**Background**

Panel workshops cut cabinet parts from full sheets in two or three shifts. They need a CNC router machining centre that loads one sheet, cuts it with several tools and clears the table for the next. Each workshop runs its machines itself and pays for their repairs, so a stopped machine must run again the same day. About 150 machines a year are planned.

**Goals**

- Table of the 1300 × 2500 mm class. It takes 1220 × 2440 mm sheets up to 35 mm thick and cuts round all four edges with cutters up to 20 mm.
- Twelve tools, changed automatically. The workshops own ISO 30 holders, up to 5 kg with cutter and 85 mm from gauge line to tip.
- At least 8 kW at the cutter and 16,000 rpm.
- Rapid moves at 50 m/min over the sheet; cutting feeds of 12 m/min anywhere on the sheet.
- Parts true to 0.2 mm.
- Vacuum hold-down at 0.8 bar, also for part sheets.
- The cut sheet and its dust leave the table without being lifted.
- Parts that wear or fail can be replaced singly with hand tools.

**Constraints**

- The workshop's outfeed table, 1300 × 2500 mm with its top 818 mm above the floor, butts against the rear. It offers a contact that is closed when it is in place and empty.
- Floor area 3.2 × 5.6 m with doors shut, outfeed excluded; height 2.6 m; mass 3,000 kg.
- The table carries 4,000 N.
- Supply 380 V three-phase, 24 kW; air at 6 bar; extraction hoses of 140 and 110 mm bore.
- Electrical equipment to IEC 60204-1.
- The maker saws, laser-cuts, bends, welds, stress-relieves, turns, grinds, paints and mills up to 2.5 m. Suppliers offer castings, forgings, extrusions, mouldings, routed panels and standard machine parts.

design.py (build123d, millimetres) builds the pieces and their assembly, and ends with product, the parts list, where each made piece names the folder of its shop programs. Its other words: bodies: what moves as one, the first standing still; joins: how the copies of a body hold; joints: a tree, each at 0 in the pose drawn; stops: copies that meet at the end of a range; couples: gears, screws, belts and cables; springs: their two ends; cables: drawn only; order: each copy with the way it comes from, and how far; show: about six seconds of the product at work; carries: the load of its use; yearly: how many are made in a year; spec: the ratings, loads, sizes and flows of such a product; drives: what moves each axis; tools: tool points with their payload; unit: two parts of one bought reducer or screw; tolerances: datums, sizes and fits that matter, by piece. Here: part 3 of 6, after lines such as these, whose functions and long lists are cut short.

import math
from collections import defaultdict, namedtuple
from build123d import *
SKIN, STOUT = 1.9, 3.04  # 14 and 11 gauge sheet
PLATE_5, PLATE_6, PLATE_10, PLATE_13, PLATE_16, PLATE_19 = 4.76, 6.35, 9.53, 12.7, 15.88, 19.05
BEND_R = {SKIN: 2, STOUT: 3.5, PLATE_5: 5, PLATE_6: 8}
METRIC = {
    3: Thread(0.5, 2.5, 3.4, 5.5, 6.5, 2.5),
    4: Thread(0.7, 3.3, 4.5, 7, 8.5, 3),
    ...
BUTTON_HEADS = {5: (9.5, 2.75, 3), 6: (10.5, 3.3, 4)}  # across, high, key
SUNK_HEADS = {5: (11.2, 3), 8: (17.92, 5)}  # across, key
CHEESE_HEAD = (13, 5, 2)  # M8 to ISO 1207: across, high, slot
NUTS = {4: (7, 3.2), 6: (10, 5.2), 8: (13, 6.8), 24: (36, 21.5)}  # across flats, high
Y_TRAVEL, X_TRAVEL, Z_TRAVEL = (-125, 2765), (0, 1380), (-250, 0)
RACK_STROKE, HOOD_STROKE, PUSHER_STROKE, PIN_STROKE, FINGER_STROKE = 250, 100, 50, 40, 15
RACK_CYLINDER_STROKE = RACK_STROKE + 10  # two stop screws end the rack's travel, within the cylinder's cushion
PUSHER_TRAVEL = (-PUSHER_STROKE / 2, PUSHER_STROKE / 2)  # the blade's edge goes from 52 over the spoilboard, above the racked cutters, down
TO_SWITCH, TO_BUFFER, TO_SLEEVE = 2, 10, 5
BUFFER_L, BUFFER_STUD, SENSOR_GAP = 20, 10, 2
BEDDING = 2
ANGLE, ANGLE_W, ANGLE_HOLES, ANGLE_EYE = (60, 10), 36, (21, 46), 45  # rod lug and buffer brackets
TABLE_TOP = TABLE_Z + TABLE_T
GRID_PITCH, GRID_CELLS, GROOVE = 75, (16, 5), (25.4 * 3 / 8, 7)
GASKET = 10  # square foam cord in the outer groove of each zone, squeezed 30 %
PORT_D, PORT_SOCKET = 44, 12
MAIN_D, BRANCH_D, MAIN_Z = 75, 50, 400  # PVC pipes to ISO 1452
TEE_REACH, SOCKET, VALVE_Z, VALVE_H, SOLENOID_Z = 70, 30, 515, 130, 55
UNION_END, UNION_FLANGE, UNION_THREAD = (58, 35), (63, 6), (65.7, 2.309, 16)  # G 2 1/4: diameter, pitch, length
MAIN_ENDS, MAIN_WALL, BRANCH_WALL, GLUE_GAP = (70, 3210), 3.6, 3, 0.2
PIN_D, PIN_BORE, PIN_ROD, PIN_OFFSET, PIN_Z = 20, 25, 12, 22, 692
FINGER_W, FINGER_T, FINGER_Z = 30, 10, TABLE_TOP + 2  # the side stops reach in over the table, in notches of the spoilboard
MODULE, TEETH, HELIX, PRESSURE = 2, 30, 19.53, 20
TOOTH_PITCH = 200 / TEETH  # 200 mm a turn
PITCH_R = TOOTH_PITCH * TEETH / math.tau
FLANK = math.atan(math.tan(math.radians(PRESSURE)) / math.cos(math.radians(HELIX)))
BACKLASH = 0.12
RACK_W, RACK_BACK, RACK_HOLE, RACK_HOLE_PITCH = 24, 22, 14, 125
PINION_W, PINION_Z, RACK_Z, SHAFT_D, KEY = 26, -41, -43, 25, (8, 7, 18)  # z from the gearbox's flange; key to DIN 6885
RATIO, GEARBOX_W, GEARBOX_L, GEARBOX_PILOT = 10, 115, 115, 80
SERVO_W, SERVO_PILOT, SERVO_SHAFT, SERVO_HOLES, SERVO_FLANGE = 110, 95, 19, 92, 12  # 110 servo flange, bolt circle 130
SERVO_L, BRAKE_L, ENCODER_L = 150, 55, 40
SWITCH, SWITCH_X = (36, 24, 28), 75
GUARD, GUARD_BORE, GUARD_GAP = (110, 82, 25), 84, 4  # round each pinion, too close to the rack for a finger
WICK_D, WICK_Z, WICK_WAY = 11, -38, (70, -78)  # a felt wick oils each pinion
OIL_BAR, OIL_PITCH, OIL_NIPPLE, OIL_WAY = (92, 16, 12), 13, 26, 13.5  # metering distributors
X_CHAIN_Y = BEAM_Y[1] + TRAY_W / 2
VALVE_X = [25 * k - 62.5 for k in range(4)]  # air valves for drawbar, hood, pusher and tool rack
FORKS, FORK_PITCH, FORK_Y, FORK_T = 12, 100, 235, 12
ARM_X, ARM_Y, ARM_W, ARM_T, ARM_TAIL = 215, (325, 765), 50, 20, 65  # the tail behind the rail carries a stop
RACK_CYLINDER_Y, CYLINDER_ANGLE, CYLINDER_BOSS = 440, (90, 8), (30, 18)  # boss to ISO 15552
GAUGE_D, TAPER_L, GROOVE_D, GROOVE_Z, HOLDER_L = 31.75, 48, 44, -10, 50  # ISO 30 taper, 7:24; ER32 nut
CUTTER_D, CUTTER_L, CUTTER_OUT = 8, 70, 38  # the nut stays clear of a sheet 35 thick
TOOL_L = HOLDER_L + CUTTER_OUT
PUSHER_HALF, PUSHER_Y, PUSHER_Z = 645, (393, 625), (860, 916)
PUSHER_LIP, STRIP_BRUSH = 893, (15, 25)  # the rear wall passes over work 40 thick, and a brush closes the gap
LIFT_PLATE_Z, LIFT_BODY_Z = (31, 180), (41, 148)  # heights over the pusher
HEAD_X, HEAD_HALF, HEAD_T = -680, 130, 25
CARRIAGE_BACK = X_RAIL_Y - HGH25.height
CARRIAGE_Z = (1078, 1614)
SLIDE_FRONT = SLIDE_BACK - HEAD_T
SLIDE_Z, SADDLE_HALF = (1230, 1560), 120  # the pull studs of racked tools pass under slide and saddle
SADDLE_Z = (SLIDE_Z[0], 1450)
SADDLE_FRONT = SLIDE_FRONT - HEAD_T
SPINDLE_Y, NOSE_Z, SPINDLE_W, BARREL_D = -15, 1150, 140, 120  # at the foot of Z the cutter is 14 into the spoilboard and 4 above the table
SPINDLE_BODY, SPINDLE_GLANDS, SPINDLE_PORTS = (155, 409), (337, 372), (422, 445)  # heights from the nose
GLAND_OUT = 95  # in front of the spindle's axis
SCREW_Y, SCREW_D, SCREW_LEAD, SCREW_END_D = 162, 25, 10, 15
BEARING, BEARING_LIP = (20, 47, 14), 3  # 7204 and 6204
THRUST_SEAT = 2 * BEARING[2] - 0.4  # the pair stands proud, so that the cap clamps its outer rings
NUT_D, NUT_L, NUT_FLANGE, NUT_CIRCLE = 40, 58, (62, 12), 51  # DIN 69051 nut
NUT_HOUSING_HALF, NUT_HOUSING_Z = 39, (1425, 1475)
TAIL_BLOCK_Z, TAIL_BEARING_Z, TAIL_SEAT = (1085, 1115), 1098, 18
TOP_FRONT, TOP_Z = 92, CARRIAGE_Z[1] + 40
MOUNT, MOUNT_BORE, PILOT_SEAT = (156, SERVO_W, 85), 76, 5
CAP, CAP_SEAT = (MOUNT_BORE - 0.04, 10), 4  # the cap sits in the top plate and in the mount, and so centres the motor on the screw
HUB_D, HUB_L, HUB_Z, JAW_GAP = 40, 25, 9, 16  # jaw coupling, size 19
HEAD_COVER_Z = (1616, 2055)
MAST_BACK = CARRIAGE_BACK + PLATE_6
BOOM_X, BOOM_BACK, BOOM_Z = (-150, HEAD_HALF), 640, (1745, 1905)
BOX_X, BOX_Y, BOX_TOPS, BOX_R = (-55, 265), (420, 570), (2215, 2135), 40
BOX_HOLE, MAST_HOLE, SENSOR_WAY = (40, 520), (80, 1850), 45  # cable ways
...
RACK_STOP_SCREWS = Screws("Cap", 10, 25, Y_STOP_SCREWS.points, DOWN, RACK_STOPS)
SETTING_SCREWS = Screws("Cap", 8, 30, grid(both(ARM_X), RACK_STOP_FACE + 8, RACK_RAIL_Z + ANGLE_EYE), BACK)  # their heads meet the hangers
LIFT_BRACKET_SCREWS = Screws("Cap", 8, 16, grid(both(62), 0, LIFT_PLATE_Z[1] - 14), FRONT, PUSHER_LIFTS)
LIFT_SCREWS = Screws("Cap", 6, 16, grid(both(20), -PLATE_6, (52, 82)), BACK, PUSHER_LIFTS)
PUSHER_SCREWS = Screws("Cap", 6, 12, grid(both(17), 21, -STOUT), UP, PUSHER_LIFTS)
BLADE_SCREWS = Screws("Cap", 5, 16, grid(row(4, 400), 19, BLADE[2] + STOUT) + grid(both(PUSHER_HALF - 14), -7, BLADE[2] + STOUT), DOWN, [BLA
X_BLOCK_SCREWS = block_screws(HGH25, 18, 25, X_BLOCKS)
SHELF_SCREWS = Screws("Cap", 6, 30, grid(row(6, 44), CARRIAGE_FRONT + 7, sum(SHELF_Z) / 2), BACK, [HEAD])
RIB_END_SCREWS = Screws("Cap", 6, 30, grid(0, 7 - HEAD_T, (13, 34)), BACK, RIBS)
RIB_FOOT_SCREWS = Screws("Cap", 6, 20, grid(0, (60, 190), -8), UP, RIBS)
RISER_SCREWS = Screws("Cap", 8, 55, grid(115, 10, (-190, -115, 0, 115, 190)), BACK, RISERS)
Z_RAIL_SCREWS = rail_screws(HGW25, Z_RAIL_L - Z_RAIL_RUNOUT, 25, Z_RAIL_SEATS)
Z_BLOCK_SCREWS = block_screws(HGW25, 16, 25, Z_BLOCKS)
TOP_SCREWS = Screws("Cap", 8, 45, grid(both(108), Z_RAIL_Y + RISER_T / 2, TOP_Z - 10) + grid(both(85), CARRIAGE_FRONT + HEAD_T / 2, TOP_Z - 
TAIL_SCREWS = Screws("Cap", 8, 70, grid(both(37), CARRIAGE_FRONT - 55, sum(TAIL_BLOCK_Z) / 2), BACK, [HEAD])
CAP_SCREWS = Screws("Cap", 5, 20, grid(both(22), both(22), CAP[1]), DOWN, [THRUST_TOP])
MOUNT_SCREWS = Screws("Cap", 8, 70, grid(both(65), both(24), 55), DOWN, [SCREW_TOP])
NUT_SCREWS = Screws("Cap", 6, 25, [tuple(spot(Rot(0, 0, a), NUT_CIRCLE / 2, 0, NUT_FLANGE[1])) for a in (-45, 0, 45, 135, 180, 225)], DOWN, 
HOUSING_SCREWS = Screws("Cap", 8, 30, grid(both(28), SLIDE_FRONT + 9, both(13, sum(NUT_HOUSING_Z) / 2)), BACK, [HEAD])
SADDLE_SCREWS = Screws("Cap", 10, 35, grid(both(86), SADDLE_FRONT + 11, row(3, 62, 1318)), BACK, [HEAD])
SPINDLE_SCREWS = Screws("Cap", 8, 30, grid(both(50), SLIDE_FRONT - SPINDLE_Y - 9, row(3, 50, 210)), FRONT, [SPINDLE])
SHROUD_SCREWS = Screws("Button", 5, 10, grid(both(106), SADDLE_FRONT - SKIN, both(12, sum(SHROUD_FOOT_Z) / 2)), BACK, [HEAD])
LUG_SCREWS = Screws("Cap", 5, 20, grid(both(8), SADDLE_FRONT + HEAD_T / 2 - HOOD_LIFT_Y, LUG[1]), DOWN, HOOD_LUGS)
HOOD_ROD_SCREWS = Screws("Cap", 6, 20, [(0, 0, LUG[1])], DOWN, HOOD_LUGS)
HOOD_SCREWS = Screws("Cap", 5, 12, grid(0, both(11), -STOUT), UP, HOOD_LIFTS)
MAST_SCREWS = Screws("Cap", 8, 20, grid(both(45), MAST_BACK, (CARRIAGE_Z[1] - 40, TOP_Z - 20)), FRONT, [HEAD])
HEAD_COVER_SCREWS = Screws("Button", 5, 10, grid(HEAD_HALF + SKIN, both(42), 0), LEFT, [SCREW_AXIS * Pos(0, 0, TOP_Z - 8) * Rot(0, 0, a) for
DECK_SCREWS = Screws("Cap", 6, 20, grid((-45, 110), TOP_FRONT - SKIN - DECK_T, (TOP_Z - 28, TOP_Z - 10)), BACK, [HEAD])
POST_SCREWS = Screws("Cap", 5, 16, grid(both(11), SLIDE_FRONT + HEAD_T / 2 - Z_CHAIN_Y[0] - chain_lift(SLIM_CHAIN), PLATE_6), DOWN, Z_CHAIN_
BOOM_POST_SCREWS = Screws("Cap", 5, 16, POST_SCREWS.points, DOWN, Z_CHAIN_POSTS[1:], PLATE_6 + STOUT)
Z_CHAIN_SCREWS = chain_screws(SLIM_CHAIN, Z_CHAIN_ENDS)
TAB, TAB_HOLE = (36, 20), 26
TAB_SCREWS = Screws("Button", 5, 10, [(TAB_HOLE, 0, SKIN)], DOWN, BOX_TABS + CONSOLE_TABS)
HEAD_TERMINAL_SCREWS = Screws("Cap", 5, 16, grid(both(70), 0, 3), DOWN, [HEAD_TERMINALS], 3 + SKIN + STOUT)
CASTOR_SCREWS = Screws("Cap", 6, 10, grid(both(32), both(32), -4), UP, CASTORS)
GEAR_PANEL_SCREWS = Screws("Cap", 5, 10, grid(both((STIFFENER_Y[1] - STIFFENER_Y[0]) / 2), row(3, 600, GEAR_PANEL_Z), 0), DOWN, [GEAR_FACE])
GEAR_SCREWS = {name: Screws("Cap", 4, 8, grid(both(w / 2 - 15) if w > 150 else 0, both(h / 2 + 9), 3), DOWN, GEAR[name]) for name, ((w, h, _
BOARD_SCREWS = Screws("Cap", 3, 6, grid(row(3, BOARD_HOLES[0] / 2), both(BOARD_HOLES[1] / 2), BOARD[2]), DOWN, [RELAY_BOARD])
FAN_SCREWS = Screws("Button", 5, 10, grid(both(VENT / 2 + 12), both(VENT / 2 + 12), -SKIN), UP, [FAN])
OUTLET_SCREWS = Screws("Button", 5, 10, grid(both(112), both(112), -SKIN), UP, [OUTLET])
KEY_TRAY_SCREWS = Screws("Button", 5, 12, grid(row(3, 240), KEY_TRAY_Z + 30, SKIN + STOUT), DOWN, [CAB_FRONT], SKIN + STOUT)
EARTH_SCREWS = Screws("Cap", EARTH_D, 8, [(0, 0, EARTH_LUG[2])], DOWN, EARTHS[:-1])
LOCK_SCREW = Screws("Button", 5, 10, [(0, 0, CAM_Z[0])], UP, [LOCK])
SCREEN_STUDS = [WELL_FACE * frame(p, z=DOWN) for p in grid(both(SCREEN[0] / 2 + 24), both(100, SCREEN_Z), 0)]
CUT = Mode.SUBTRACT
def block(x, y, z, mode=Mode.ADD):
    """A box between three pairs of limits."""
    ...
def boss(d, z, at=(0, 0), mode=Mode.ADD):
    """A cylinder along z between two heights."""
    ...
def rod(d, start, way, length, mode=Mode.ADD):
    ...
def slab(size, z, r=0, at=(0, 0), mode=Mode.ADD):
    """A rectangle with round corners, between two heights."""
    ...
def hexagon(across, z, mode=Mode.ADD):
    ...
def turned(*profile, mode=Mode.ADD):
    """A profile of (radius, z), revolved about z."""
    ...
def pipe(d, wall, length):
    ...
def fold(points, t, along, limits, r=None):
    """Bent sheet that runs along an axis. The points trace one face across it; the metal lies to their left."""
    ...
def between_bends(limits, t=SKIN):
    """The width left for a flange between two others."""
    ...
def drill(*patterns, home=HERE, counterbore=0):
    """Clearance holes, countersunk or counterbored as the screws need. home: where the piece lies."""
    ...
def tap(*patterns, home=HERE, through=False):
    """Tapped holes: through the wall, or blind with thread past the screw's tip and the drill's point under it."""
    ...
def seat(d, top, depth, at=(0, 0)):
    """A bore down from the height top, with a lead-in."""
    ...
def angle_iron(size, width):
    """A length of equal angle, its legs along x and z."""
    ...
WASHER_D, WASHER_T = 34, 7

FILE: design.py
def make_spindle_saddle():
    with BuildPart() as piece:
        block(both(SADDLE_HALF), (SADDLE_FRONT, SLIDE_FRONT), SADDLE_Z)
        drill(SADDLE_SCREWS, SPINDLE_SCREWS, home=HEAD, counterbore=12)
        tap(LUG_SCREWS, SHROUD_SCREWS, home=HEAD)
    return piece.part


def shroud_half():
    """The right half of the spindle's cover: half the front, a rounded cheek and a foot on the saddle."""
    (low, top), x, lap = SHROUD_Z, SHROUD_HALF + SKIN, 8
    front, back = SHROUD_FRONT + lap, SADDLE_FRONT - lap
    with BuildSketch(Plane.YZ.offset(SHROUD_HALF), mode=Mode.PRIVATE) as cheek:
        corners = [((front, top), 30), ((front, low), 55), ((-66, low), 25), ((-66, 1296), 6), ((15, 1296), 20), ((15, SHROUD_FOOT_Z[0]), 6)]
        corners += [((back, SHROUD_FOOT_Z[0]), 0), ((back, SHROUD_FOOT_Z[1]), 0), ((-10, SHROUD_FOOT_Z[1]), 20), ((-88, top), 40)]
        Polygon(*[at for at, _ in corners], align=None)
        for at, r in corners:
            if r:
                fillet(cheek.vertices().sort_by_distance(at)[0], r)
        with Locations(SHROUD_SLOT):
            SlotOverall(76, 12, rotation=90, mode=CUT)
        with Locations(SHROUD_WAY):
            SlotOverall(22, 10, rotation=90, mode=CUT)  # the hood's air lines
    extrude(cheek.sketch, SKIN, dir=RIGHT)
    fold([(0, SHROUD_FRONT), (x, SHROUD_FRONT), (x, front)], SKIN, "z", SHROUD_FACE_Z)
    fold([(SADDLE_HALF, SADDLE_FRONT), (SHROUD_HALF, SADDLE_FRONT), (SHROUD_HALF, back)], SKIN, "z", SHROUD_FOOT_Z)
    with BuildSketch(Plane.XZ.offset(-SHROUD_FRONT), mode=Mode.PRIVATE) as window:
        with Locations((0, sum(SHROUD_FACE_Z) / 2)):
            RectangleRounded(*SHROUD_WINDOW, 8)
    extrude(window.sketch, -SKIN, mode=CUT)
    drill(SHROUD_SCREWS, home=HEAD)


def make_right_shroud():
    with BuildPart() as piece:
        shroud_half()
    return piece.part


def make_left_shroud():
    with BuildPart() as piece:
        shroud_half()
        for z in SPINDLE_GLANDS:
            rod(22, (0, SPINDLE_Y - GLAND_OUT, NOSE_Z + z), RIGHT, SADDLE_HALF, CUT)  # the spindle's cables
        mirror(about=Plane.YZ, mode=Mode.REPLACE)
    return piece.part


def make_hood_lug():
    with BuildPart() as piece:
        block(both(LUG[0] / 2), (-14, SLIDE_FRONT - HOOD_LIFT_Y - 1), (0, LUG[1]))
        drill(LUG_SCREWS, HOOD_ROD_SCREWS, home=HOOD_LUGS[0])
    return piece.part


HOOD_ROOF = HOOD_H - STOUT
LID_RIDGE, LID_TIP, LID_KNEE = (tuple(spot(HOOD_LID, 0, y, z))[1:] for y, z in ((LID_HALF, 0), (-LID_HALF, 0), (-LID_HALF, -DUCT_END)))
MAIN_ROOF = [LID_TIP, LID_RIDGE, (-DUCT_BENDS[0], HOOD_ROOF)]
MAIN_FLOOR = [LID_TIP, LID_KNEE, (-DUCT_BENDS[1], 0)]
SIDE_FLOOR = [(-SIDE_DUCT_L, HOOD_ROOF), (-SIDE_DUCT_L, HOOD_ROOF - DUCT_END), (-DUCT_BENDS[1], 0)]


def make_hood_top():
    half = HOOD_HALF + SKIN
    with BuildPart() as piece:
        fold([*MAIN_ROOF, (half, HOOD_ROOF)], STOUT, "x", both(half))
        block((-SIDE_DUCT_L, 0), (SIDE_DUCT_Y[0] - SKIN, half), (HOOD_ROOF, HOOD_H))
        slab((2 * HOOD_LIFT_X + 36, 40), (HOOD_ROOF, HOOD_H), 8, (0, HOOD_LIFT_Y - SPINDLE_Y))
        boss(BARREL_D + 4, (0, HOOD_H), mode=CUT)
        for spigot, bore in zip(SPIGOTS, (MAIN_BORE, SIDE_BORE)):
            rod(bore - 2 * COLLAR_WALL, spigot.position - HOOD.position, -heading(spigot), STOUT, CUT)
        drill(HOOD_SCREWS, home=HOOD)
    return piece.part


def make_hood_pan():
    with BuildPart() as piece:
        fold([*MAIN_FLOOR, (HOOD_HALF, 0)], SKIN, "x", both(HOOD_HALF))
        fold([*SIDE_FLOOR, (HOOD_HALF, 0)], SKIN, "y", SIDE_DUCT_Y)
        fillet(piece.edges().filter_by(Axis.Z).sort_by_distance((HOOD_HALF, HOOD_HALF, 0))[0], 3)
        boss(BRUSH_BORE, (0, SKIN), mode=CUT)
        for screw in HOOD_SCREWS.sets[0]:
            boss(11, (0, SKIN), tuple(screw.position - HOOD.position)[:2], CUT)  # lets the key through
    return piece.part


def hood_wall(side):
    """The outer (1) or inner (-1) wall: a cheek for each duct, and the bend between them."""
    x, y, lap = side * HOOD_HALF, SIDE_DUCT_Y[side > 0], 6
    fold([(x - lap, y), (x, y), (x, y - lap)][::side], SKIN, "z", (0, HOOD_ROOF))
    with BuildSketch(Plane.YZ.offset(x), mode=Mode.PRIVATE) as main_cheek:
        Polygon(*MAIN_FLOOR, (y - lap, 0), (y - lap, HOOD_ROOF), *MAIN_ROOF[:0:-1], align=None)
        for at, r in zip(MAIN_ROOF[1:], (BEND_R[STOUT], BEND_R[STOUT] + STOUT)):
            fillet(main_cheek.vertices().sort_by_distance(at)[0], r)
    extrude(main_cheek.sketch, SKIN, dir=(side, 0, 0))
    with BuildSketch(Plane.XZ.offset(-y), mode=Mode.PRIVATE) as side_cheek:
        Polygon(*SIDE_FLOOR, (x - lap, 0), (x - lap, HOOD_ROOF), align=None)
    extrude(side_cheek.sketch, SKIN, dir=(0, side, 0))


def make_hood_outer_wall():
    with BuildPart() as piece:
        hood_wall(1)
    return piece.part


def make_hood_inner_wall():
    with BuildPart() as piece:
        hood_wall(-1)
    return piece.part


def make_main_spigot():
    with BuildPart() as piece:
        pipe(MAIN_BORE, COLLAR_WALL, SPIGOT_L)
    return piece.part


def make_side_spigot():
    with BuildPart() as piece:
        pipe(SIDE_BORE, COLLAR_WALL, SPIGOT_L)
    return piece.part


def make_head_cover():
    half, front, (low, top) = HEAD_HALF + SKIN, TOP_FRONT - SKIN, HEAD_COVER_Z
    with BuildPart() as piece:
        fold([(-half, CARRIAGE_BACK), (-half, front), (half, front), (half, CARRIAGE_BACK)], SKIN, "z", (low, between_bends(HEAD_COVER_Z)[1]))
        fold([(CARRIAGE_BACK - 1, top), (front, top), (front, low)], SKIN, "x", between_bends(both(half)))
        block(both(half), (front + 16, CARRIAGE_BACK), (low, TOP_Z - 16), CUT)
        with BuildSketch(Plane.YZ):
            with Locations(*[(SCREW_Y, z) for z in row(5, 20, 1960)]):
                SlotOverall(80, 8)  # vents for the motor on the far side
        extrude(amount=-half, mode=CUT)
        drill(HEAD_COVER_SCREWS, DECK_SCREWS, home=HEAD)
    return piece.part


def make_mast():
    with BuildPart() as piece:
        block((BOOM_X[0] - 8, HEAD_HALF), (CARRIAGE_BACK, MAST_BACK), (CARRIAGE_Z[1] - 60, HEAD_COVER_Z[1]))
        rod(70, (MAST_HOLE[0], CARRIAGE_BACK, MAST_HOLE[1]), BACK, PLATE_6, CUT)
        drill(MAST_SCREWS, home=HEAD)
        tap(EARTH_SCREWS, home=HEAD, through=True)
    return piece.part


def make_chain_boom():
    (left, right), (low, top) = BOOM_X, BOOM_Z
    with BuildPart() as piece:
        fold([(right, low), (right, top), (left, top), (left, low)], STOUT, "y", (MAST_BACK, BOOM_BACK))
        slab((130, 70), (top - STOUT, top), 15, BOX_HOLE, CUT)
        with BuildSketch(Plane.YZ.offset(right)):
            with Locations((X_CHAIN_Y, X_CHAIN_END[1] + 10)):
                RectangleRounded(100, 64, 8)
        extrude(amount=-STOUT, mode=CUT)
        slab((50, 34), (top - STOUT, top), 8, (Z_CHAIN_X + 2, Z_CHAIN_Y[1]), CUT)
        drill(BOOM_POST_SCREWS, HEAD_TERMINAL_SCREWS, home=HEAD)
    return piece.part


def make_chain_ledge():
    with BuildPart() as piece:
        block((HEAD_HALF - X_CHAIN_END[0], -20), both(56), (-PLATE_6, 0))
        tap(MOVING_END_SCREWS, home=X_CHAIN_ENDS[1], through=True)
    return piece.part


def box_outline(floor):
    return [(BOX_X[1], floor), (BOX_X[1], BOX_TOPS[1]), (BOX_X[0], BOX_TOPS[0]), (BOX_X[0], floor)]


def box_wall(y, floor):
    """A wall of the junction box, from y backward."""
    with BuildSketch(Plane.XZ.offset(-y), mode=Mode.PRIVATE) as wall:
        Polygon(*box_outline(floor), align=None)
        fillet(wall.vertices().sort_by(Axis.Y)[2:], BOX_R)
    extrude(wall.sketch, -SKIN)


def make_junction_box():
    front, floor = BOX_Y[0] - SKIN, BOOM_Z[1]
    with BuildPart() as piece:
        fold([(front, floor + 30), (front, floor), (BOX_Y[1], floor)], SKIN, "x", BOX_X)
        box_wall(front, floor + 20)
        slab((130, 70), (floor, floor + SKIN), 15, BOX_HOLE, CUT)
        drill(HEAD_TERMINAL_SCREWS, home=HEAD)
    return piece.part


def make_junction_hoop():
    with BuildPart() as piece:
        fold(box_outline(BOOM_Z[1] + SKIN), SKIN, "y", BOX_Y, BOX_R - SKIN)
        block(BOX_X, (BOX_Y[0], BOX_Y[0] + 3), (BOOM_Z[1], BOOM_Z[1] + 5), CUT)  # clears the floor's bend
    return piece.part


def make_junction_lid():
    with BuildPart() as piece:
        box_wall(BOX_Y[1], BOOM_Z[1] + 1)
        drill(TAB_SCREWS, home=HEAD)
    return piece.part


def make_weld_tab():
    with BuildPart() as piece:
        block((0, TAB[0]), both(TAB[1] / 2), (-PLATE_6, 0))
        boss(5, (-PLATE_6, 0), (TAB_HOLE, 0), CUT)
    return piece.part


def make_hose_deck():
    back, arm = TOP_FRONT - SKIN, (-60, HEAD_HALF)
    left, r = SIDE_COLLAR[0] - 110, HEAD_HALF - MAIN_COLLAR[0]
    with BuildPart() as piece:
        fold([(back, HEAD_COVER_Z[0]), (back, DECK_Z + DECK_T), (-60, DECK_Z + DECK_T)], DECK_T, "x", arm)
        with BuildSketch(Plane.XY.offset(DECK_Z)):
            Polygon((left, -40), (left, FASCIA_Y), (MAIN_COLLAR[0], FASCIA_Y), (HEAD_HALF, MAIN_COLLAR[1]), (HEAD_HALF, -40), align=None)
            with Locations(MAIN_COLLAR):
                Circle(r)
                Circle(MAIN_BORE / 2 + 0.1, mode=CUT)
            with Locations(SIDE_COLLAR):
                Circle(SIDE_BORE / 2 + 0.1, mode=CUT)
        extrude(amount=DECK_T)
        drill(DECK_SCREWS, home=HEAD)
    return piece.part


def make_fascia():
    with BuildPart() as piece:
        slab((225, 95), (0, STOUT), 5)
    return piece.part


def make_hose_stake():
    with BuildPart() as piece:
        boss(STAKE[0], (0, STAKE[1]))
    return piece.part


def make_main_collar():
    with BuildPart() as piece:
        pipe(MAIN_BORE, COLLAR_WALL, COLLAR_L)
    return piece.part


def make_side_collar():
    with BuildPart() as piece:
        pipe(SIDE_BORE, COLLAR_WALL, COLLAR_L)
    return piece.part


def make_chain_post():
    with BuildPart() as piece:
        fold([(0, Z_CHAIN_RISES[0] - 25), (0, 0), (72, 0)], PLATE_6, "x", both(34))
        drill(POST_SCREWS, home=Z_CHAIN_POSTS[0])
        for home in Z_CHAIN_POSTS:
            tap(Z_CHAIN_SCREWS, home=home, through=True)
    return piece.part


# ================================================================ made pieces: cabinet
def cabinet_side():
    """A side wall at x = 0, with its flanges toward -x."""
    half = CAB_DEPTH / 2
    fold([(-CAB_FLANGE, -half), (0, -half), (0, half), (-CAB_FLANGE, half)], SKIN, "z", (CAB_Z[0] + CAB_FLOOR, ROOF_SEAM))


def make_cabinet_side():
    with BuildPart() as piece:
        cabinet_side()
        rod(BUTTON_HOLE, (0, GLAND_AT[0] - CAB_DEPTH / 2, GLAND_AT[1]), LEFT, SKIN, CUT)
    return piece.part


def make_door_frame():
    with BuildPart() as piece:
        cabinet_side()
        with BuildSketch(Plane.YZ):
            with Locations((CAB_DEPTH / 2 - sum(DOOR_Y) / 2, sum(DOOR_Z) / 2)):
                RectangleRounded(DOOR_Y[1] - DOOR_Y[0] - 2 * DOOR_LAP, DOOR_Z[1] - DOOR_Z[0] - 2 * DOOR_LAP, 10)
        extrude(amount=-SKIN, mode=CUT)
    return piece.part


def make_cabinet_door():
    # The four bend reliefs at its corners are welded shut before coating
    (front, rear), (low, top), edge = DOOR_Y, DOOR_Z, DOOR_OUT - DOOR_GAP
    with BuildPart() as piece:
        fold([(edge, rear), (0, rear), (0, front), (edge, front)], SKIN, "z", between_bends(DOOR_Z))
        fold([(edge, top), (0, top), (0, low), (edge, low)], SKIN, "y", between_bends(DOOR_Y))
        rod(BUTTON_HOLE, (0, *LOCK_AT), RIGHT, SKIN, CUT)
        rod(EARTH_D, (0, *DOOR_EARTH_AT), RIGHT, SKIN, CUT)
    return piece.part


def make_cabinet_roof():
    with BuildPart() as piece:
        fold([(CAB_HALF, ROOF_SEAM), (CAB_HALF, CAB_Z[1]), (-CAB_HALF, CAB_Z[1]), (-CAB_HALF, ROOF_SEAM)], SKIN, "y", (0, CAB_DEPTH), CAB_R - SKIN)
    return piece.part


def make_cabinet_floor():
    with BuildPart() as piece:
        block(both(CAB_HALF), (0, CAB_DEPTH), (CAB_Z[0], CAB_Z[0] + CAB_FLOOR))
        slab(CABLE_SLOT, (CAB_Z[0], CAB_Z[0] + CAB_FLOOR), CABLE_SLOT_R, CABLE_SLOT_AT, CUT)
        tap(CASTOR_SCREWS, EARTH_SCREWS, home=CABINET, through=True)
    return piece.part


def cabinet_face():
    with BuildSketch(mode=Mode.PRIVATE) as blank:
        with Locations((0, sum(CAB_Z) / 2)):
            Rectangle(2 * CAB_HALF, CAB_Z[1] - CAB_Z[0])
        fillet(blank.vertices().group_by(Axis.Y)[-1], CAB_R)
    extrude(blank.sketch, SKIN)


def make_cabinet_front():
    with BuildPart() as piece:
        cabinet_face()
        slab((WELL[0] + 10, WELL[1] + 10), (0, SKIN), 3, (0, CONSOLE_Z), CUT)
        with BuildSketch(Plane((0, VENT_Z, 0))):
            with Locations(*[(0, y) for y in row(15, 24)]):
                Rectangle(2 * VENT, 7, rotation=25)
            Rectangle(VENT, VENT, mode=Mode.INTERSECT)
        with BuildSketch(Plane((0, LENS_Z, 0))):
            with BuildLine():
                for s in (1, -1):
                    ThreePointArc((5 * s, -s * LENS[1] / 2), (s * LENS[0] / 2, 0), (5 * s, s * LENS[1] / 2))
                    Line((5 * s, s * LENS[1] / 2), (-5 * s, s * LENS[1] / 2))
            make_face()
        extrude(amount=SKIN, mode=CUT)
        drill(FAN_SCREWS, KEY_TRAY_SCREWS, TAB_SCREWS, home=CAB_FRONT)
    return piece.part


def make_cabinet_rear():
    with BuildPart() as piece:
        cabinet_face()
        outlet, isolator, gland = (tuple((CAB_REAR.inverse() * place).position)[:2] for place in (OUTLET, ISOLATOR, MAINS_GLAND))
        slab((200, 200), (0, SKIN), 5, outlet, CUT)
        boss(BUTTON_HOLE, (0, SKIN), isolator, CUT)
        boss(MAINS_GLAND_D + 0.5, (0, SKIN), gland, CUT)
        drill(OUTLET_SCREWS, home=CAB_REAR)
    return piece.part


def make_stiffener():
    with BuildPart() as piece:
        angle_iron(STIFFENER, GEAR_PANEL[1])
        tap(GEAR_PANEL_SCREWS, home=STIFFENERS[0], through=True)
    return piece.part


def make_mounting_panel():
    with BuildPart() as piece:
        slab(GEAR_PANEL, (-GEAR_PANEL_T, 0), 5, (0, GEAR_PANEL_Z))
        drill(GEAR_PANEL_SCREWS, home=GEAR_FACE)
        tap(*GEAR_SCREWS.values(), home=GEAR_FACE, through=True)
        for x, y, _ in BOARD_SCREWS.points:
            boss(4.2, (-GEAR_PANEL_T, 0), (BOARD_AT[0] + x, BOARD_AT[1] + y), CUT)  # clinch standoffs
    return piece.part


def make_cabinet_inlay():
    with BuildPart() as piece:
        slab((LENS[0] + 30, LENS[1] + 30), (0, 3), 5)
    return piece.part


def make_console_frame():
    with BuildPart() as piece:
        slab(CONSOLE, (0, SKIN), CONSOLE_R)
        slab(WELL, (0, SKIN), 4, mode=CUT)
    return piece.part


def make_console_band():
    x, y = CONSOLE[0] / 2, CONSOLE[1] / 2
    with BuildPart() as piece:
        fold([(x, 0), (x, y), (-x, y), (-x, 0)], SKIN, "z", (SKIN, CONSOLE_OUT), CONSOLE_R - SKIN)
    return piece.part


def make_console_well():
    xs, ys, rim = both(WELL[0] / 2 + SKIN), both(WELL[1] / 2 + SKIN, CONSOLE_Z), WELL_Y + CONSOLE_OUT
    with BuildPart() as piece:
        fold([(xs[0], rim), (xs[0], -SKIN), (xs[1], -SKIN), (xs[1], rim)], SKIN, "y", between_bends(ys))
        fold([(ys[0], rim), (ys[0], -SKIN), (ys[1], -SKIN), (ys[1], rim)], SKIN, "x", between_bends(xs))
        slab(SCREEN, (-SKIN, 0), 3, (0, SCREEN_Z), CUT)
        for x in BUTTON_X:
            boss(BUTTON_HOLE, (-SKIN, 0), (x, BUTTON_Z), CUT)
        with Locations(*[WELL_FACE.inverse() * stud for stud in SCREEN_STUDS]):
            Hole(STUD_D / 2, SKIN)
    return piece.part


def make_button_plate():
    with BuildPart() as piece:
        with BuildSketch():
            RectangleRounded(len(BUTTON_X) * BUTTON_PITCH, 84, 5)
            with GridLocations(BUTTON_PITCH, 0, len(BUTTON_X), 1):
                Circle(BUTTON_HOLE / 2, mode=CUT)
        extrude(amount=SKIN)
    return piece.part


def make_keyboard_tray():
    width, depth = KEY_TRAY
    with BuildPart() as piece:
        fold([(-40, 0), (0, 0), (0, 42)], STOUT, "x", both(265))
        with BuildSketch() as shelf:
            with Locations((0, -8)):
                Rectangle(width, depth - 8, align=(Align.CENTER, Align.MAX))
            fillet(shelf.vertices().group_by(Axis.Y)[0], KEY_TRAY_R)
        extrude(amount=STOUT)
        drill(KEY_TRAY_SCREWS, home=CABINET * Pos(0, -SKIN, KEY_TRAY_Z))
    return piece.part


def make_tray_rim():
    half, depth = KEY_TRAY[0] / 2, KEY_TRAY[1]
    with BuildPart() as piece:
        fold([(-half, -8), (-half, -depth), (half, -depth), (half, -8)], SKIN, "z", (STOUT, 22), KEY_TRAY_R - SKIN)
    return piece.part


def make_tray_stay():
    with BuildPart() as piece:
        with BuildSketch(Plane.YZ):
            Polygon((0, 0), (-45, 0), (-45, -10), (-25, -72), (0, -72), align=None)
        extrude(amount=STOUT / 2, both=True)
    return piece.part


def make_notice_frame():
    with BuildPart() as piece:
        slab(NOTICE, (0, 2), 3)
        slab((NOTICE[0] - 16, NOTICE[1] - 16), (0, 2), 2, mode=CUT)
    return piece.part


def make_cable_hook():
    with BuildPart() as piece:
        fold([(20, 34), (-14, 34), (-14, PLATE_5), (-38, PLATE_5)], PLATE_5, "x", both(11))
    return piece.part


def make_relay_board():
    with BuildPart() as piece:
        slab(BOARD[:2], (0, BOARD[2]))
        with Locations(*BOARD_SCREWS.points):
            Hole(1.6)
    return piece.part


# ================================================================ bought pieces: fasteners
def make_screw(kind, d, length):
    with BuildPart() as piece:
        shank = [(0, -length), (d / 2 - 0.5, -length), (d / 2, 0.5 - length)]
        if kind == "Cap":
            r, top, key = METRIC[d].head / 2, d, METRIC[d].key
            turned(*shank, (d / 2, 0), (r, 0), (r, top), (0, top))
        elif kind == "Button":
            across, top, key = BUTTON_HEADS[d]
            turned(*shank, (d / 2, 0), (across / 2, 0), (across / 2, 0.5), (0.65 * key, top), (0, top))
        else:
            (across, key), top = SUNK_HEADS[d], 0
            turned(*shank, (d / 2, (d - across) / 2), (across / 2, 0), (0, 0))
        hexagon(key, (top - 0.45 * d, top), CUT)
    return piece.part


def make_nylon_screw(d, length):
    across, top, slot = CHEESE_HEAD
    with BuildPart() as piece:
        turned((0, -length), (d / 2 - 0.5, -length), (d / 2, 0.5 - length), (d / 2, 0), (across / 2, 0), (across / 2, top), (0, top))
        slab((across, slot), (top - slot, top), mode=CUT)
    return piece.part

def screws(kind, d, length):
    """Every screw of one size, in its place."""
    screw = make_nylon_screw(d, length) if kind == "Nylon" else make_screw(kind, d, length)
    return [place * screw for group in Screws.every if (group.kind, group.d, group.length) == (kind, d, length) for place in group.places]


def make_nut(d, size=None):
    across, height = size or NUTS[d]
    with BuildPart() as piece:
        hexagon(across, (0, height))
        boss(d, (0, height), mode=CUT)
    return piece.part


def make_lock_nut():
    with BuildPart() as piece:
        hexagon(8, (0, 4.7))
        boss(7.5, (4.7, 6.2))  # nylon insert
        boss(5, (0, 6.2), mode=CUT)
    return piece.part


def make_earth_lug():
    length, eye, t = EARTH_LUG
    with BuildPart() as piece:
        boss(eye, (0, t))
        block((0, length), both(3.5), (0, t))
        block((length - 12, length), both(3.5), (0, 6))  # crimped barrel
        boss(EARTH_D + 0.4, (0, t), mode=CUT)
    return piece.part


def foam_frame(size, width, height):
    """A foam strip laid round a rectangle, at its free height."""
    with BuildPart() as piece:
        slab([side + width for side in size], (0, height), width / 2)
        slab([side - width for side in size], (0, height), mode=CUT)
    return piece.part


def make_zone_gasket():
    return foam_frame([GRID_PITCH * n for n in GRID_CELLS], GASKET, GASKET)


def make_door_seal():
    return foam_frame([high - low - SKIN for low, high in (DOOR_Y, DOOR_Z)], *DOOR_SEAL)


def make_ring(bore, outside, width):
    with BuildPart() as piece:
        pipe(outside, (outside - bore) / 2, width)
    return piece.part


def make_pin(d, length):
    with BuildPart() as piece:
        boss(d, (0, length))
        chamfer(piece.edges().sort_by(Axis.Z)[-1], d / 10)
    return piece.part


def make_clinch_nut():
    with BuildPart() as piece:
        turned((3, -0.9), (4.36, -0.9), (4.36, 0), (5.5, 0), (5.5, 4), (3, 4))
    return piece.part


def make_levelling_foot():
    with BuildPart() as piece:
        turned((0, 0), (40, 0), (40, 6), (20, 11), (12, 11), (12, 80), (0, 80))
        hexagon(17, (80, 95))  # 19.6 over its corners, so that it passes the M24 threads
    return piece.part


def make_bedding(length, across, pad_t, pattern, home):
    """The epoxy under a line of pads."""
    with BuildPart() as piece:
        block(both(length / 2), across, (-pad_t - BEDDING, -pad_t))
        drill(pattern, home=home)
    return piece.part


def make_buffer():
    with BuildPart() as piece:
        turned((0, -BUFFER_STUD), (4, -BUFFER_STUD), (4, 0), (15, 0), (15, BUFFER_L - 4), (12, BUFFER_L), (0, BUFFER_L))
    return piece.part


def make_stop_sleeve():
    """Catches the ball nut before the lower Z blocks leave their rails."""
    top, spigot = NUT_HOUSING_Z[1] - NUT_L + Z_TRAVEL[0] - TO_SLEEVE - TAIL_BLOCK_Z[1], (BEARING[1] + STRETCH) / 2
    with BuildPart() as piece:
        turned((14, -2.5), (spigot, -2.5), (spigot, 0), (28, 0), (28, top), (14, top))
    return piece.part


# ================================================================ bought pieces: guides and drives
def rail_section(guide, play=0):
    w, h = guide.rail_w / 2 + play, guide.rail_h + play
    side = [(w, 0), (w, 0.3 * h), (w - 3, 0.45 * h), (w - 3, 0.6 * h), (w, 0.75 * h), (w, h - 1.5), (w - 1.5, h)]
    with BuildSketch(Plane.YZ, mode=Mode.PRIVATE) as section:
        Polygon(*side, *[(-y, z) for y, z in side[::-1]], align=None)
    return section.sketch


def make_rail(guide, length, pattern, home):
    with BuildPart() as piece:
        extrude(rail_section(guide), length / 2, both=True)
        drill(pattern, home=home, counterbore=guide.rail_h)
    return piece.part


def make_block(guide):
    steel, narrow = guide.length / 2 - 12, guide.rail_w + 1
    with BuildPart() as piece:
        block(both(guide.length / 2), both(narrow - 1), (6, guide.height - 1))  # end caps with wipers
        block(both(steel), both(narrow), (6, guide.height))
        block(both(steel), both(guide.width / 2), (guide.height - guide.depth if guide.flanged else 6, guide.height))
        extrude(rail_section(guide, 0.05), guide.length, both=True, mode=CUT)
        with Locations(*grid(both(guide.along / 2), both(guide.across / 2), guide.height)):
            Hole(guide.thread / 2, guide.depth)
    return piece.part


def make_rack(length, pattern, home):
    """Helical rack: its pitch line along x, its teeth toward -y, a gap at the origin."""
    lean, slope = math.tan(math.radians(HELIX)), math.tan(FLANK)
    gap, root, count = TOOTH_PITCH / 4 + BACKLASH / 4, 1.25 * MODULE, int(length / 2 / TOOTH_PITCH) + 2
    notch = [(-gap - MODULE * slope, -MODULE), (root * slope - gap, root), (gap - root * slope, root), (gap + MODULE * slope, -MODULE)]
    edge = [(x + k * TOOTH_PITCH, y) for k in range(-count, count + 1) for x, y in notch]
    side = Face(Wire.make_polygon([(x + lean * RACK_W / 2, y, -RACK_W / 2) for x, y in (*edge, (edge[-1][0], RACK_BACK), (edge[0][0], RACK_BACK))]))
    with BuildPart() as piece:
        block(both(length / 2), (-MODULE - 1, RACK_BACK + 1), both(RACK_W))
        drill(pattern, home=home, counterbore=RACK_W)
        add(Solid.extrude(side, (-lean * RACK_W, 0, RACK_W)), mode=Mode.INTERSECT, clean=False)
    return piece.part


def make_pinion():
    base, twist = PITCH_R * math.cos(FLANK), math.degrees(PINION_W * math.tan(math.radians(HELIX)) / PITCH_R)

    def flank_point(r, tooth, side):
        roll = math.acos(min(base / r, 1))
        half = (TOOTH_PITCH - BACKLASH) / 4 / PITCH_R + math.tan(FLANK) - FLANK - math.tan(roll) + roll
        return Vector(0, r, -PINION_W / 2).rotate(Axis.Z, 360 * tooth / TEETH + side * math.degrees(half) - twist / 2)

    radii, outline = (PITCH_R - 1.25 * MODULE, PITCH_R, PITCH_R + MODULE), []
    for tooth in range(TEETH):
        rise, fall = ([flank_point(r, tooth, side) for r in radii] for side in (-1, 1))
        outline += [Edge.make_three_point_arc(*rise), Edge.make_line(rise[2], fall[2]), Edge.make_three_point_arc(*fall[::-1]), Edge.make_line(fall[0], flank_point(radii[0], tooth + 1, -1))]
    with BuildPart() as piece:
        loft([Pos(0, 0, PINION_W * k / 2) * Rot(0, 0, twist * k / 2) * Face(Wire(outline)) for k in range(3)])
        boss(SHAFT_D, both(PINION_W), mode=CUT)
        boss(WASHER_D + 1, (-PINION_W, WASHER_T - PINION_W / 2), mode=CUT)
        block(both(KEY[0] / 2), (0, SHAFT_D / 2 + 3.3), both(PINION_W), CUT)
    return piece.part


KEY_Z = PINION_Z - PINION_W / 2 + WASHER_T + 0.5


def make_key():
    with BuildPart() as piece:
        block(both(KEY[0] / 2), (SHAFT_D / 2 - 4, SHAFT_D / 2 - 4 + KEY[1]), (KEY_Z, KEY_Z + KEY[2]))
    return piece.part


def make_gearbox():
    with BuildPart() as piece:
        boss(GEARBOX_PILOT - 0.04, (-4, 0))
        slab((GEARBOX_W, GEARBOX_W), (0, 15), 8)
        boss(SERVO_W - 2, (15, 80))
        slab((SERVO_W, SERVO_W), (80, GEARBOX_L), 8)
        boss(35.1, (-4, 20), mode=CUT)
        boss(60.1, (20, 75), mode=CUT)
        boss(40.1, (75, GEARBOX_L), mode=CUT)
        seat(SERVO_PILOT, GEARBOX_L, PILOT_SEAT)
        with Locations(*grid(both(SERVO_HOLES / 2), both(SERVO_HOLES / 2), (0, GEARBOX_L))):
            Hole(4, 16)
    return piece.part


def make_gearbox_output():
    shoulder = PINION_Z + PINION_W / 2
    with BuildPart() as piece:
        turned((0, KEY_Z), (SHAFT_D / 2 - 0.5, KEY_Z), (SHAFT_D / 2, KEY_Z + 0.5), (SHAFT_D / 2, shoulder), (17.5, shoulder), (17.5, 20.05), (30, 20.05), (30, 50), (0, 50))
        block(both(KEY[0] / 2), (SHAFT_D / 2 - 4, SHAFT_D), (KEY_Z, KEY_Z + KEY[2]), CUT)
        boss(8, (KEY_Z, KEY_Z + 18), mode=CUT)
    return piece.part


def make_gearbox_input():
    with BuildPart() as piece:
        turned((0, 50.1), (30, 50.1), (30, 74.95), (20, 74.95), (20, 108), (SERVO_SHAFT / 2, 108), (SERVO_SHAFT / 2, 78), (0, 78))
        block(both(3), (0, SERVO_SHAFT / 2 + 2.8), (78, 108), CUT)
    return piece.part


def make_servo(length):
    """Flange, stator housing, encoder cap, and the sockets for power and encoder."""
    with BuildPart() as piece:
        boss(SERVO_PILOT - 0.04, (-4, 0))
        slab((SERVO_W, SERVO_W), (0, length), 8)
        for x, y, _ in grid(both(SERVO_W / 2), both(SERVO_W / 2), 0):
            slab((40, 40), (SERVO_FLANGE, length), 10, (x, y), CUT)
        turned((0, length), (44, length), (44, length + ENCODER_L - 5), (39, length + ENCODER_L), (0, length + ENCODER_L))
        for z in both(20, length):
            rod(24, (0, 40, z), BACK, 40)
        boss(SERVO_SHAFT + 0.1, (-4, length), mode=CUT)
        boss(57, (20, length - 20), mode=CUT)
        drill(SERVO_SCREWS, home=Z_SERVO)
    return piece.part


def make_servo_rotor(length):
    with BuildPart() as piece:
        boss(SERVO_SHAFT, (-35, length - 1))
        chamfer(piece.edges().sort_by(Axis.Z)[0], 0.5)
        boss(56, (20.05, length - 20.05))
        block(both(3), (0, SERVO_SHAFT / 2 + 2.5), (-33, -10))  # 6 x 6 key
    return piece.part


def make_limit_switch():
    with BuildPart() as piece:
        slab(SWITCH[:2], (0, SWITCH[2]), 2)
        drill(SWITCH_SCREWS, home=SWITCHES[0], counterbore=12)
    return piece.part


def make_ball_screw():
    journal, shoulder, tail = BEARING[0] + 0.01, TOP_Z - CAP_SEAT - THRUST_SEAT, TAIL_BEARING_Z + BEARING[2]
    end = (TOP_Z + HUB_Z, TOP_Z + HUB_Z + HUB_L)
    with BuildPart() as piece:
        boss(journal, (TAIL_BEARING_Z - 4, tail))
        boss(SCREW_D, (tail, shoulder))
        boss(BEARING[0], (shoulder, end[0]))  # journal, then M20 x 1
        boss(SCREW_END_D, end)
        chamfer([piece.edges().sort_by(Axis.Z)[k] for k in (0, -1)], 0.5)
        block((0, SCREW_END_D / 2 + 2), both(2.5), (end[0] + 3, end[1] - 2))  # 5 x 5 key
    return piece.part


def make_ball_nut():
    with BuildPart() as piece:
        with BuildSketch():
            Circle(NUT_FLANGE[0] / 2)
            Rectangle(NUT_FLANGE[0], 48, mode=Mode.INTERSECT)
        extrude(amount=NUT_FLANGE[1])
        boss(NUT_D - 0.04, (-NUT_L, 0))
        boss(SCREW_D + 0.1, (-NUT_L, NUT_FLANGE[1]), mode=CUT)
        drill(NUT_SCREWS, home=BALL_NUT)
    return piece.part


def make_locknut():
    with BuildPart() as piece:
        turned((10, 0), (14, 0), (16, 2), (16, 10), (10, 10))
        with Locations((0, 0, 6)), PolarLocations(16, 4):
            Box(4, 4, 12, mode=CUT)
    return piece.part


def jaws(first, z, mode=Mode.ADD):
    """Three jaws of a coupling hub, the first at an angle."""
    with BuildSketch(Plane.XY.offset(z[0]), mode=Mode.PRIVATE) as section:
        with PolarLocations(0, 3, first):
            Polygon((10, -2.5), (HUB_D, -10), (HUB_D, 10), (10, 2.5), align=None)
        Circle(HUB_D / 2, mode=Mode.INTERSECT)
    extrude(section.sketch, z[1] - z[0], mode=mode)


def make_coupling_hub(bore, key, keyway, first_jaw):
    with BuildPart() as piece:
        boss(HUB_D, (0, HUB_L))
        turned((0, 0), (bore / 2 + 0.5, 0), (bore / 2, 0.5), (bore / 2, HUB_L), (0, HUB_L), mode=CUT)
        block((0, bore / 2 + keyway), both(key / 2), (0, HUB_L), CUT)
        block((-HUB_D / 2, 0), both(0.75), (0, HUB_L - 5), CUT)  # clamping slit
        jaws(first_jaw, (HUB_L, HUB_L + JAW_GAP - 2))
    return piece.part


def make_coupling_spider():
    with BuildPart() as piece:
        boss(HUB_D - 1, (2, JAW_GAP - 2))
        for first in (0, 60):
            jaws(first, (0, JAW_GAP), CUT)
    return piece.part


# ================================================================ bought pieces: spindle and tools
TAPER = [(GAUGE_D / 2, 0), (GAUGE_D / 2 - TAPER_L * 7 / 48, TAPER_L)]


def make_spindle():
    half, back, body = SPINDLE_W / 2, SADDLE_FRONT - SPINDLE_Y, SPINDLE_BODY
    with BuildPart() as piece:
        block(both(half), (-half, back), body)
        chamfer(piece.edges().filter_by(Axis.Z).group_by(Axis.Y)[0], 18)
        turned((0, 4), (42, 4), (BARREL_D / 2, 17), (BARREL_D / 2, body[0] - 12), (half - 2, body[0]), (0, body[0]))
        turned((0, body[1]), (62, body[1]), (62, 497), (52, 512), (0, 512))  # release cylinder and fan
        slab((96, 60), (257, 397), 8, (0, -half - 15))  # terminal box
        for z in SPINDLE_GLANDS:
            rod(20, (0, -GLAND_OUT, z), LEFT, 62)
        for x, y, _ in grid(both(half), row(3, 36, 6), 0):
            slab((5, 10), (body[0] + 22, body[1] - 22), 0, (x, y), CUT)  # cooling flutes
        boss(55.1, (4, 380), mode=CUT)
        boss(76, (150, 330), mode=CUT)
        tap(SPINDLE_SCREWS, home=SPINDLE)
    return piece.part


def make_spindle_shaft():
    with BuildPart() as piece:
        turned(*TAPER[::-1], (27.5, 0), (27.5, 150.05), (37.5, 150.05), (37.5, 329.95), (27.5, 329.95), (27.5, 378), (0, 378), (0, 74), (6.5, 74), (6.5, TAPER_L))
    return piece.part


def make_tool_holder():
    groove, bore = GROOVE_D / 2, CUTTER_D / 2
    with BuildPart() as piece:
        turned(
            (0, CUTTER_L - TOOL_L), (bore, CUTTER_L - TOOL_L), (bore, -HOLDER_L), (21, -HOLDER_L), (25, 4 - HOLDER_L), (25, -28), (20, -28), (20, -18),  # collet nut
            (25, -18), (25, GROOVE_Z - 4), (groove, GROOVE_Z - 4), (groove, GROOVE_Z + 4), (25, GROOVE_Z + 4), (25, -2), (GAUGE_D / 2, -2),  # flange
            *TAPER, (4.5, TAPER_L), (4.5, 64), (6.5, 66), (6.5, 70), (4.5, 72), (0, 72),  # taper and pull stud
        )
    return piece.part


def make_cutter():
    with BuildPart() as piece:
        boss(CUTTER_D, (-TOOL_L, CUTTER_L - TOOL_L))
        with BuildSketch(Plane.XY.offset(-TOOL_L)):
            with PolarLocations(0, 2):
                Polygon((1.2, 0), (5, -1), (5, 5), (0, 5), align=None)  # two raked flutes
        extrude(amount=36, mode=CUT)
    return piece.part


def make_tool_fork():
    with BuildPart() as piece:
        with BuildSketch():
            with Locations((0, 29)):
                RectangleRounded(66, 102, 8)
            Circle(GROOVE_D / 2, mode=CUT)
            Polygon((-21.4, 0), (-21.4, -9), (-26, -23), (26, -23), (21.4, -9), (21.4, 0), align=None, mode=CUT)
            with Locations((0, 30)):
                SlotOverall(40, 6, rotation=90, mode=CUT)  # lets the jaws spring
        extrude(amount=FORK_T)
        for z in ((0, 2.1), (FORK_T - 2, FORK_T)):
            slab((51, 102), z, 25, (0, -25.5), CUT)
        drill(FORK_SCREWS, home=FORK_PLACES[0], counterbore=8)
    return piece.part


def make_brush():
    r = BRUSH_BORE / 2
    with BuildPart() as piece:
        turned((r, 0), (r, -6), (r + 8, -6), (r + 24, -BRUSH_H), (r + 30, -BRUSH_H), (r + 14, -6), (r + 14, 0))
        with Locations((0, 0, -BRUSH_H)), PolarLocations(r + 20, 12):
            Box(30, 1.5, 2 * BRUSH_H - 20, mode=CUT)  # tufts
    return piece.part


def make_strip_brush():
    back, bristles = STRIP_BRUSH
    with BuildPart() as piece:
        block(both(PUSHER_HALF), (0, 5), (0, back))
        block(both(PUSHER_HALF), (1, 4), (-bristles, 0))
    return piece.part


def make_tool_setter():
    with BuildPart() as piece:
        block((0, 8), both(50), (15, 45))
        block((0, 62), both(22), (15, 45))
        boss(36, (45, 105), (40, 0))
        boss(20, (105, 132), (40, 0))
        drill(SETTER_SCREWS, home=SETTER)
    return piece.part


# ================================================================ bought pieces: air, oil and vacuum
def make_rack_cylinder():
    length = RACK_CYLINDER_STROKE + 94
    with BuildPart() as piece:
        slab((44, 44), (0, length), 10)
        for z in ((0, 28), (length - 28, length)):
            slab((47, 47), z, 5)
        boss(CYLINDER_BOSS[0], (-CYLINDER_BOSS[1], 0))
        boss(12.1, (-CYLINDER_BOSS[1], 30), mode=CUT)
        boss(32.1, (30, 50 + RACK_CYLINDER_STROKE), mode=CUT)
        tap(CYLINDER_SCREWS, home=RACK_CYLINDER)
    return piece.part


RACK_ROD_END = ARM_Y[0] + ANGLE[1] - RACK_CYLINDER_Y


def make_rack_piston():
    with BuildPart() as piece:
        boss(12, (RACK_ROD_END, 30 + RACK_CYLINDER_STROKE))
        boss(32, (30 + RACK_CYLINDER_STROKE, 50 + RACK_CYLINDER_STROKE))
        boss(6, (RACK_ROD_END, RACK_ROD_END + 12), mode=CUT)
    return piece.part


def make_hood_cylinder():
    with BuildPart() as piece:
        slab((36, 36), (0, HOOD_STROKE + 62), 7)
        boss(25.1, (22, HOOD_STROKE + 37), mode=CUT)
        boss(12.1, (22, HOOD_STROKE + 62), mode=CUT)
        tap(HOOD_SCREWS, home=HOOD_LIFTS[0])
    return piece.part


HOOD_ROD_END = SADDLE_Z[1] - HOOD_Z - HOOD_H


def make_hood_piston():
    with BuildPart() as piece:
        boss(25, (HOOD_STROKE + 22, HOOD_STROKE + 37))
        boss(12, (HOOD_STROKE + 37, HOOD_ROD_END))
        boss(6, (HOOD_ROD_END - 14, HOOD_ROD_END), mode=CUT)
    return piece.part


LIFT_PISTON_Z = both(5, sum(LIFT_BODY_Z) / 2)


def make_pusher_cylinder():
    low, top = LIFT_BODY_Z
    with BuildPart() as piece:
        slab((96, 42), LIFT_BODY_Z, 3, (0, 21))
        boss(25.1, (LIFT_PISTON_Z[0] - PUSHER_TRAVEL[1], LIFT_PISTON_Z[1] - PUSHER_TRAVEL[0]), (0, 21), CUT)
        for x in row(3, 34):
            boss(12.1, (low, top if x else LIFT_PISTON_Z[0]), (x, 21), CUT)
        tap(LIFT_SCREWS, home=PUSHER_LIFTS[0])
    return piece.part


def make_pusher_piston():
    with BuildPart() as piece:
        slab((92, 36), (0, 12), 3, (0, 21))
        for x in row(3, 34):
            boss(12, (12, LIFT_BODY_Z[1] + PUSHER_TRAVEL[0] if x else LIFT_PISTON_Z[0]), (x, 21))
        boss(25, LIFT_PISTON_Z, (0, 21))
        tap(PUSHER_SCREWS, home=PUSHER_LIFTS[0], through=True)
    return piece.part


def stop_cylinder(stroke):
    block((0, 8), (-20, 52), (0, 82))
    slab((40, 40), (0, 82), 6, (PIN_OFFSET, 0))
    boss(PIN_BORE + 0.1, (6, 16 + stroke), (PIN_OFFSET, 0), CUT)
    drill(PIN_SCREWS, home=PINS[0])


def make_pin_cylinder():
    with BuildPart() as piece:
        stop_cylinder(PIN_STROKE)
        boss(PIN_ROD + 0.1, (6, 82), (PIN_OFFSET, 0), CUT)
    return piece.part


def make_finger_cylinder():
    with BuildPart() as piece:
        stop_cylinder(FINGER_STROKE)
        slab((PIN_ROD + 0.1, PIN_ROD + 0.1), (6, 82), 2, (PIN_OFFSET, 0), CUT)
    return piece.part


def make_finger_piston():  # its square rod can't turn
    top = FINGER_Z - PIN_Z
    with BuildPart() as piece:
        boss(PIN_BORE, (6, 16), (PIN_OFFSET, 0))
        slab((PIN_ROD, PIN_ROD), (16, top), 2, (PIN_OFFSET, 0))
        slab((PIN_D, FINGER_W), (top - 18, top), 3, (PIN_OFFSET, 0))
        tap(FINGER_SCREWS, home=PINS[2])
    return piece.part


def make_stop_pin():
    with BuildPart() as piece:
        for d, z in ((PIN_BORE, (6, 16)), (PIN_ROD, (16, 84)), (PIN_D, (84, TABLE_TOP - PIN_Z - 2))):
            boss(d, z, (PIN_OFFSET, 0))
    return piece.part


def make_valve_island():
    with BuildPart() as piece:
        slab((196, 70), (0, 8), 4)
        slab((156, 70), (8, 28))
        for x in VALVE_X:
            slab((22, 110), (28, 62), 3, (x, 0))
        drill(ISLAND_SCREWS, home=VALVE_ISLAND)
    return piece.part


def make_air_unit():
    with BuildPart() as piece:
        slab((50, 214), (-4, 0), 4)
        slab((54, 150), (-80, -4), 6)
        for y in both(42):
            boss(46, (-175, -80), (0, y))  # water separator and oiler
        rod(42, (27, -42, -55), RIGHT, 22)  # gauge
        block((-50, -27), (35, 61), (-70, -40))  # the dump valve's solenoid
        drill(AIR_UNIT_SCREWS, home=AIR_UNIT)
    return piece.part


def make_oil_pump():
    with BuildPart() as piece:
        block(both(55), (690, 832), (0, PLATE_6))
        slab((140, 110), (PLATE_6, 125), 10, (0, 735))
        rod(60, (0, 790, 75), BACK, 18)
        drill(UPRIGHT_SCREWS, home=UPRIGHT_BACKS[0])
    return piece.part


def make_oil_distributor():
    with BuildPart() as piece:
        slab(OIL_BAR[:2], (0, OIL_BAR[2]), 2)
        for x in row(5, OIL_PITCH):
            boss(9, (OIL_BAR[2], OIL_NIPPLE), (x, 0))  # metering valves; those not needed are plugged
        drill(OILER_SCREWS, home=OILERS[0])
    return piece.part


WICK_ENDS = (-PITCH_R - MODULE, PITCH_R - MODULE - GUARD_GAP - GUARD[1])

def make_oil_wick():
    with BuildPart() as piece:
        rod(WICK_D + STRETCH, (0, WICK_ENDS[0], WICK_Z), FRONT, WICK_ENDS[0] - WICK_ENDS[1])
    return piece.part


def make_tee():
    with BuildPart() as piece:
        rod(MAIN_D + 12, (0, -TEE_REACH, 0), BACK, 2 * TEE_REACH)
        boss(BRANCH_D + 10, (0, TEE_REACH))
        rod(MAIN_D - 7, (0, -TEE_REACH, 0), BACK, 2 * TEE_REACH, CUT)
        boss(PORT_D, (0, TEE_REACH), mode=CUT)
        for way, d in ((FRONT, MAIN_D), (BACK, MAIN_D), (UP, BRANCH_D)):
            rod(d + GLUE_GAP, Vector(way) * (TEE_REACH - SOCKET), way, SOCKET, CUT)
    return piece.part


def make_pipe_cap():
    with BuildPart() as piece:
        boss(MAIN_D + 12, (-6, SOCKET))
        boss(MAIN_D + GLUE_GAP, (0, SOCKET), mode=CUT)
    return piece.part


def make_zone_valve():
    """A union thread below and a hose tail above, so that it comes out by itself."""
    with BuildPart() as piece:
        boss(UNION_THREAD[0], (0, SOLENOID_Z))
        boss(84, both(35, SOLENOID_Z))
        boss(BRANCH_D, (SOLENOID_Z, VALVE_H))
        rod(56, (0, 0, SOLENOID_Z), RIGHT, 125)
        boss(PORT_D, (0, VALVE_H), mode=CUT)
    return piece.part


def make_union_end():  # the O-ring in its face isn't drawn
    d, length = UNION_END
    with BuildPart() as piece:
        boss(d, (-length, 0))
        boss(UNION_FLANGE[0], (-UNION_FLANGE[1], 0))
        boss(PORT_D, (-length, 0), mode=CUT)
        boss(BRANCH_D + GLUE_GAP, (-length, SOCKET - length), mode=CUT)
    return piece.part
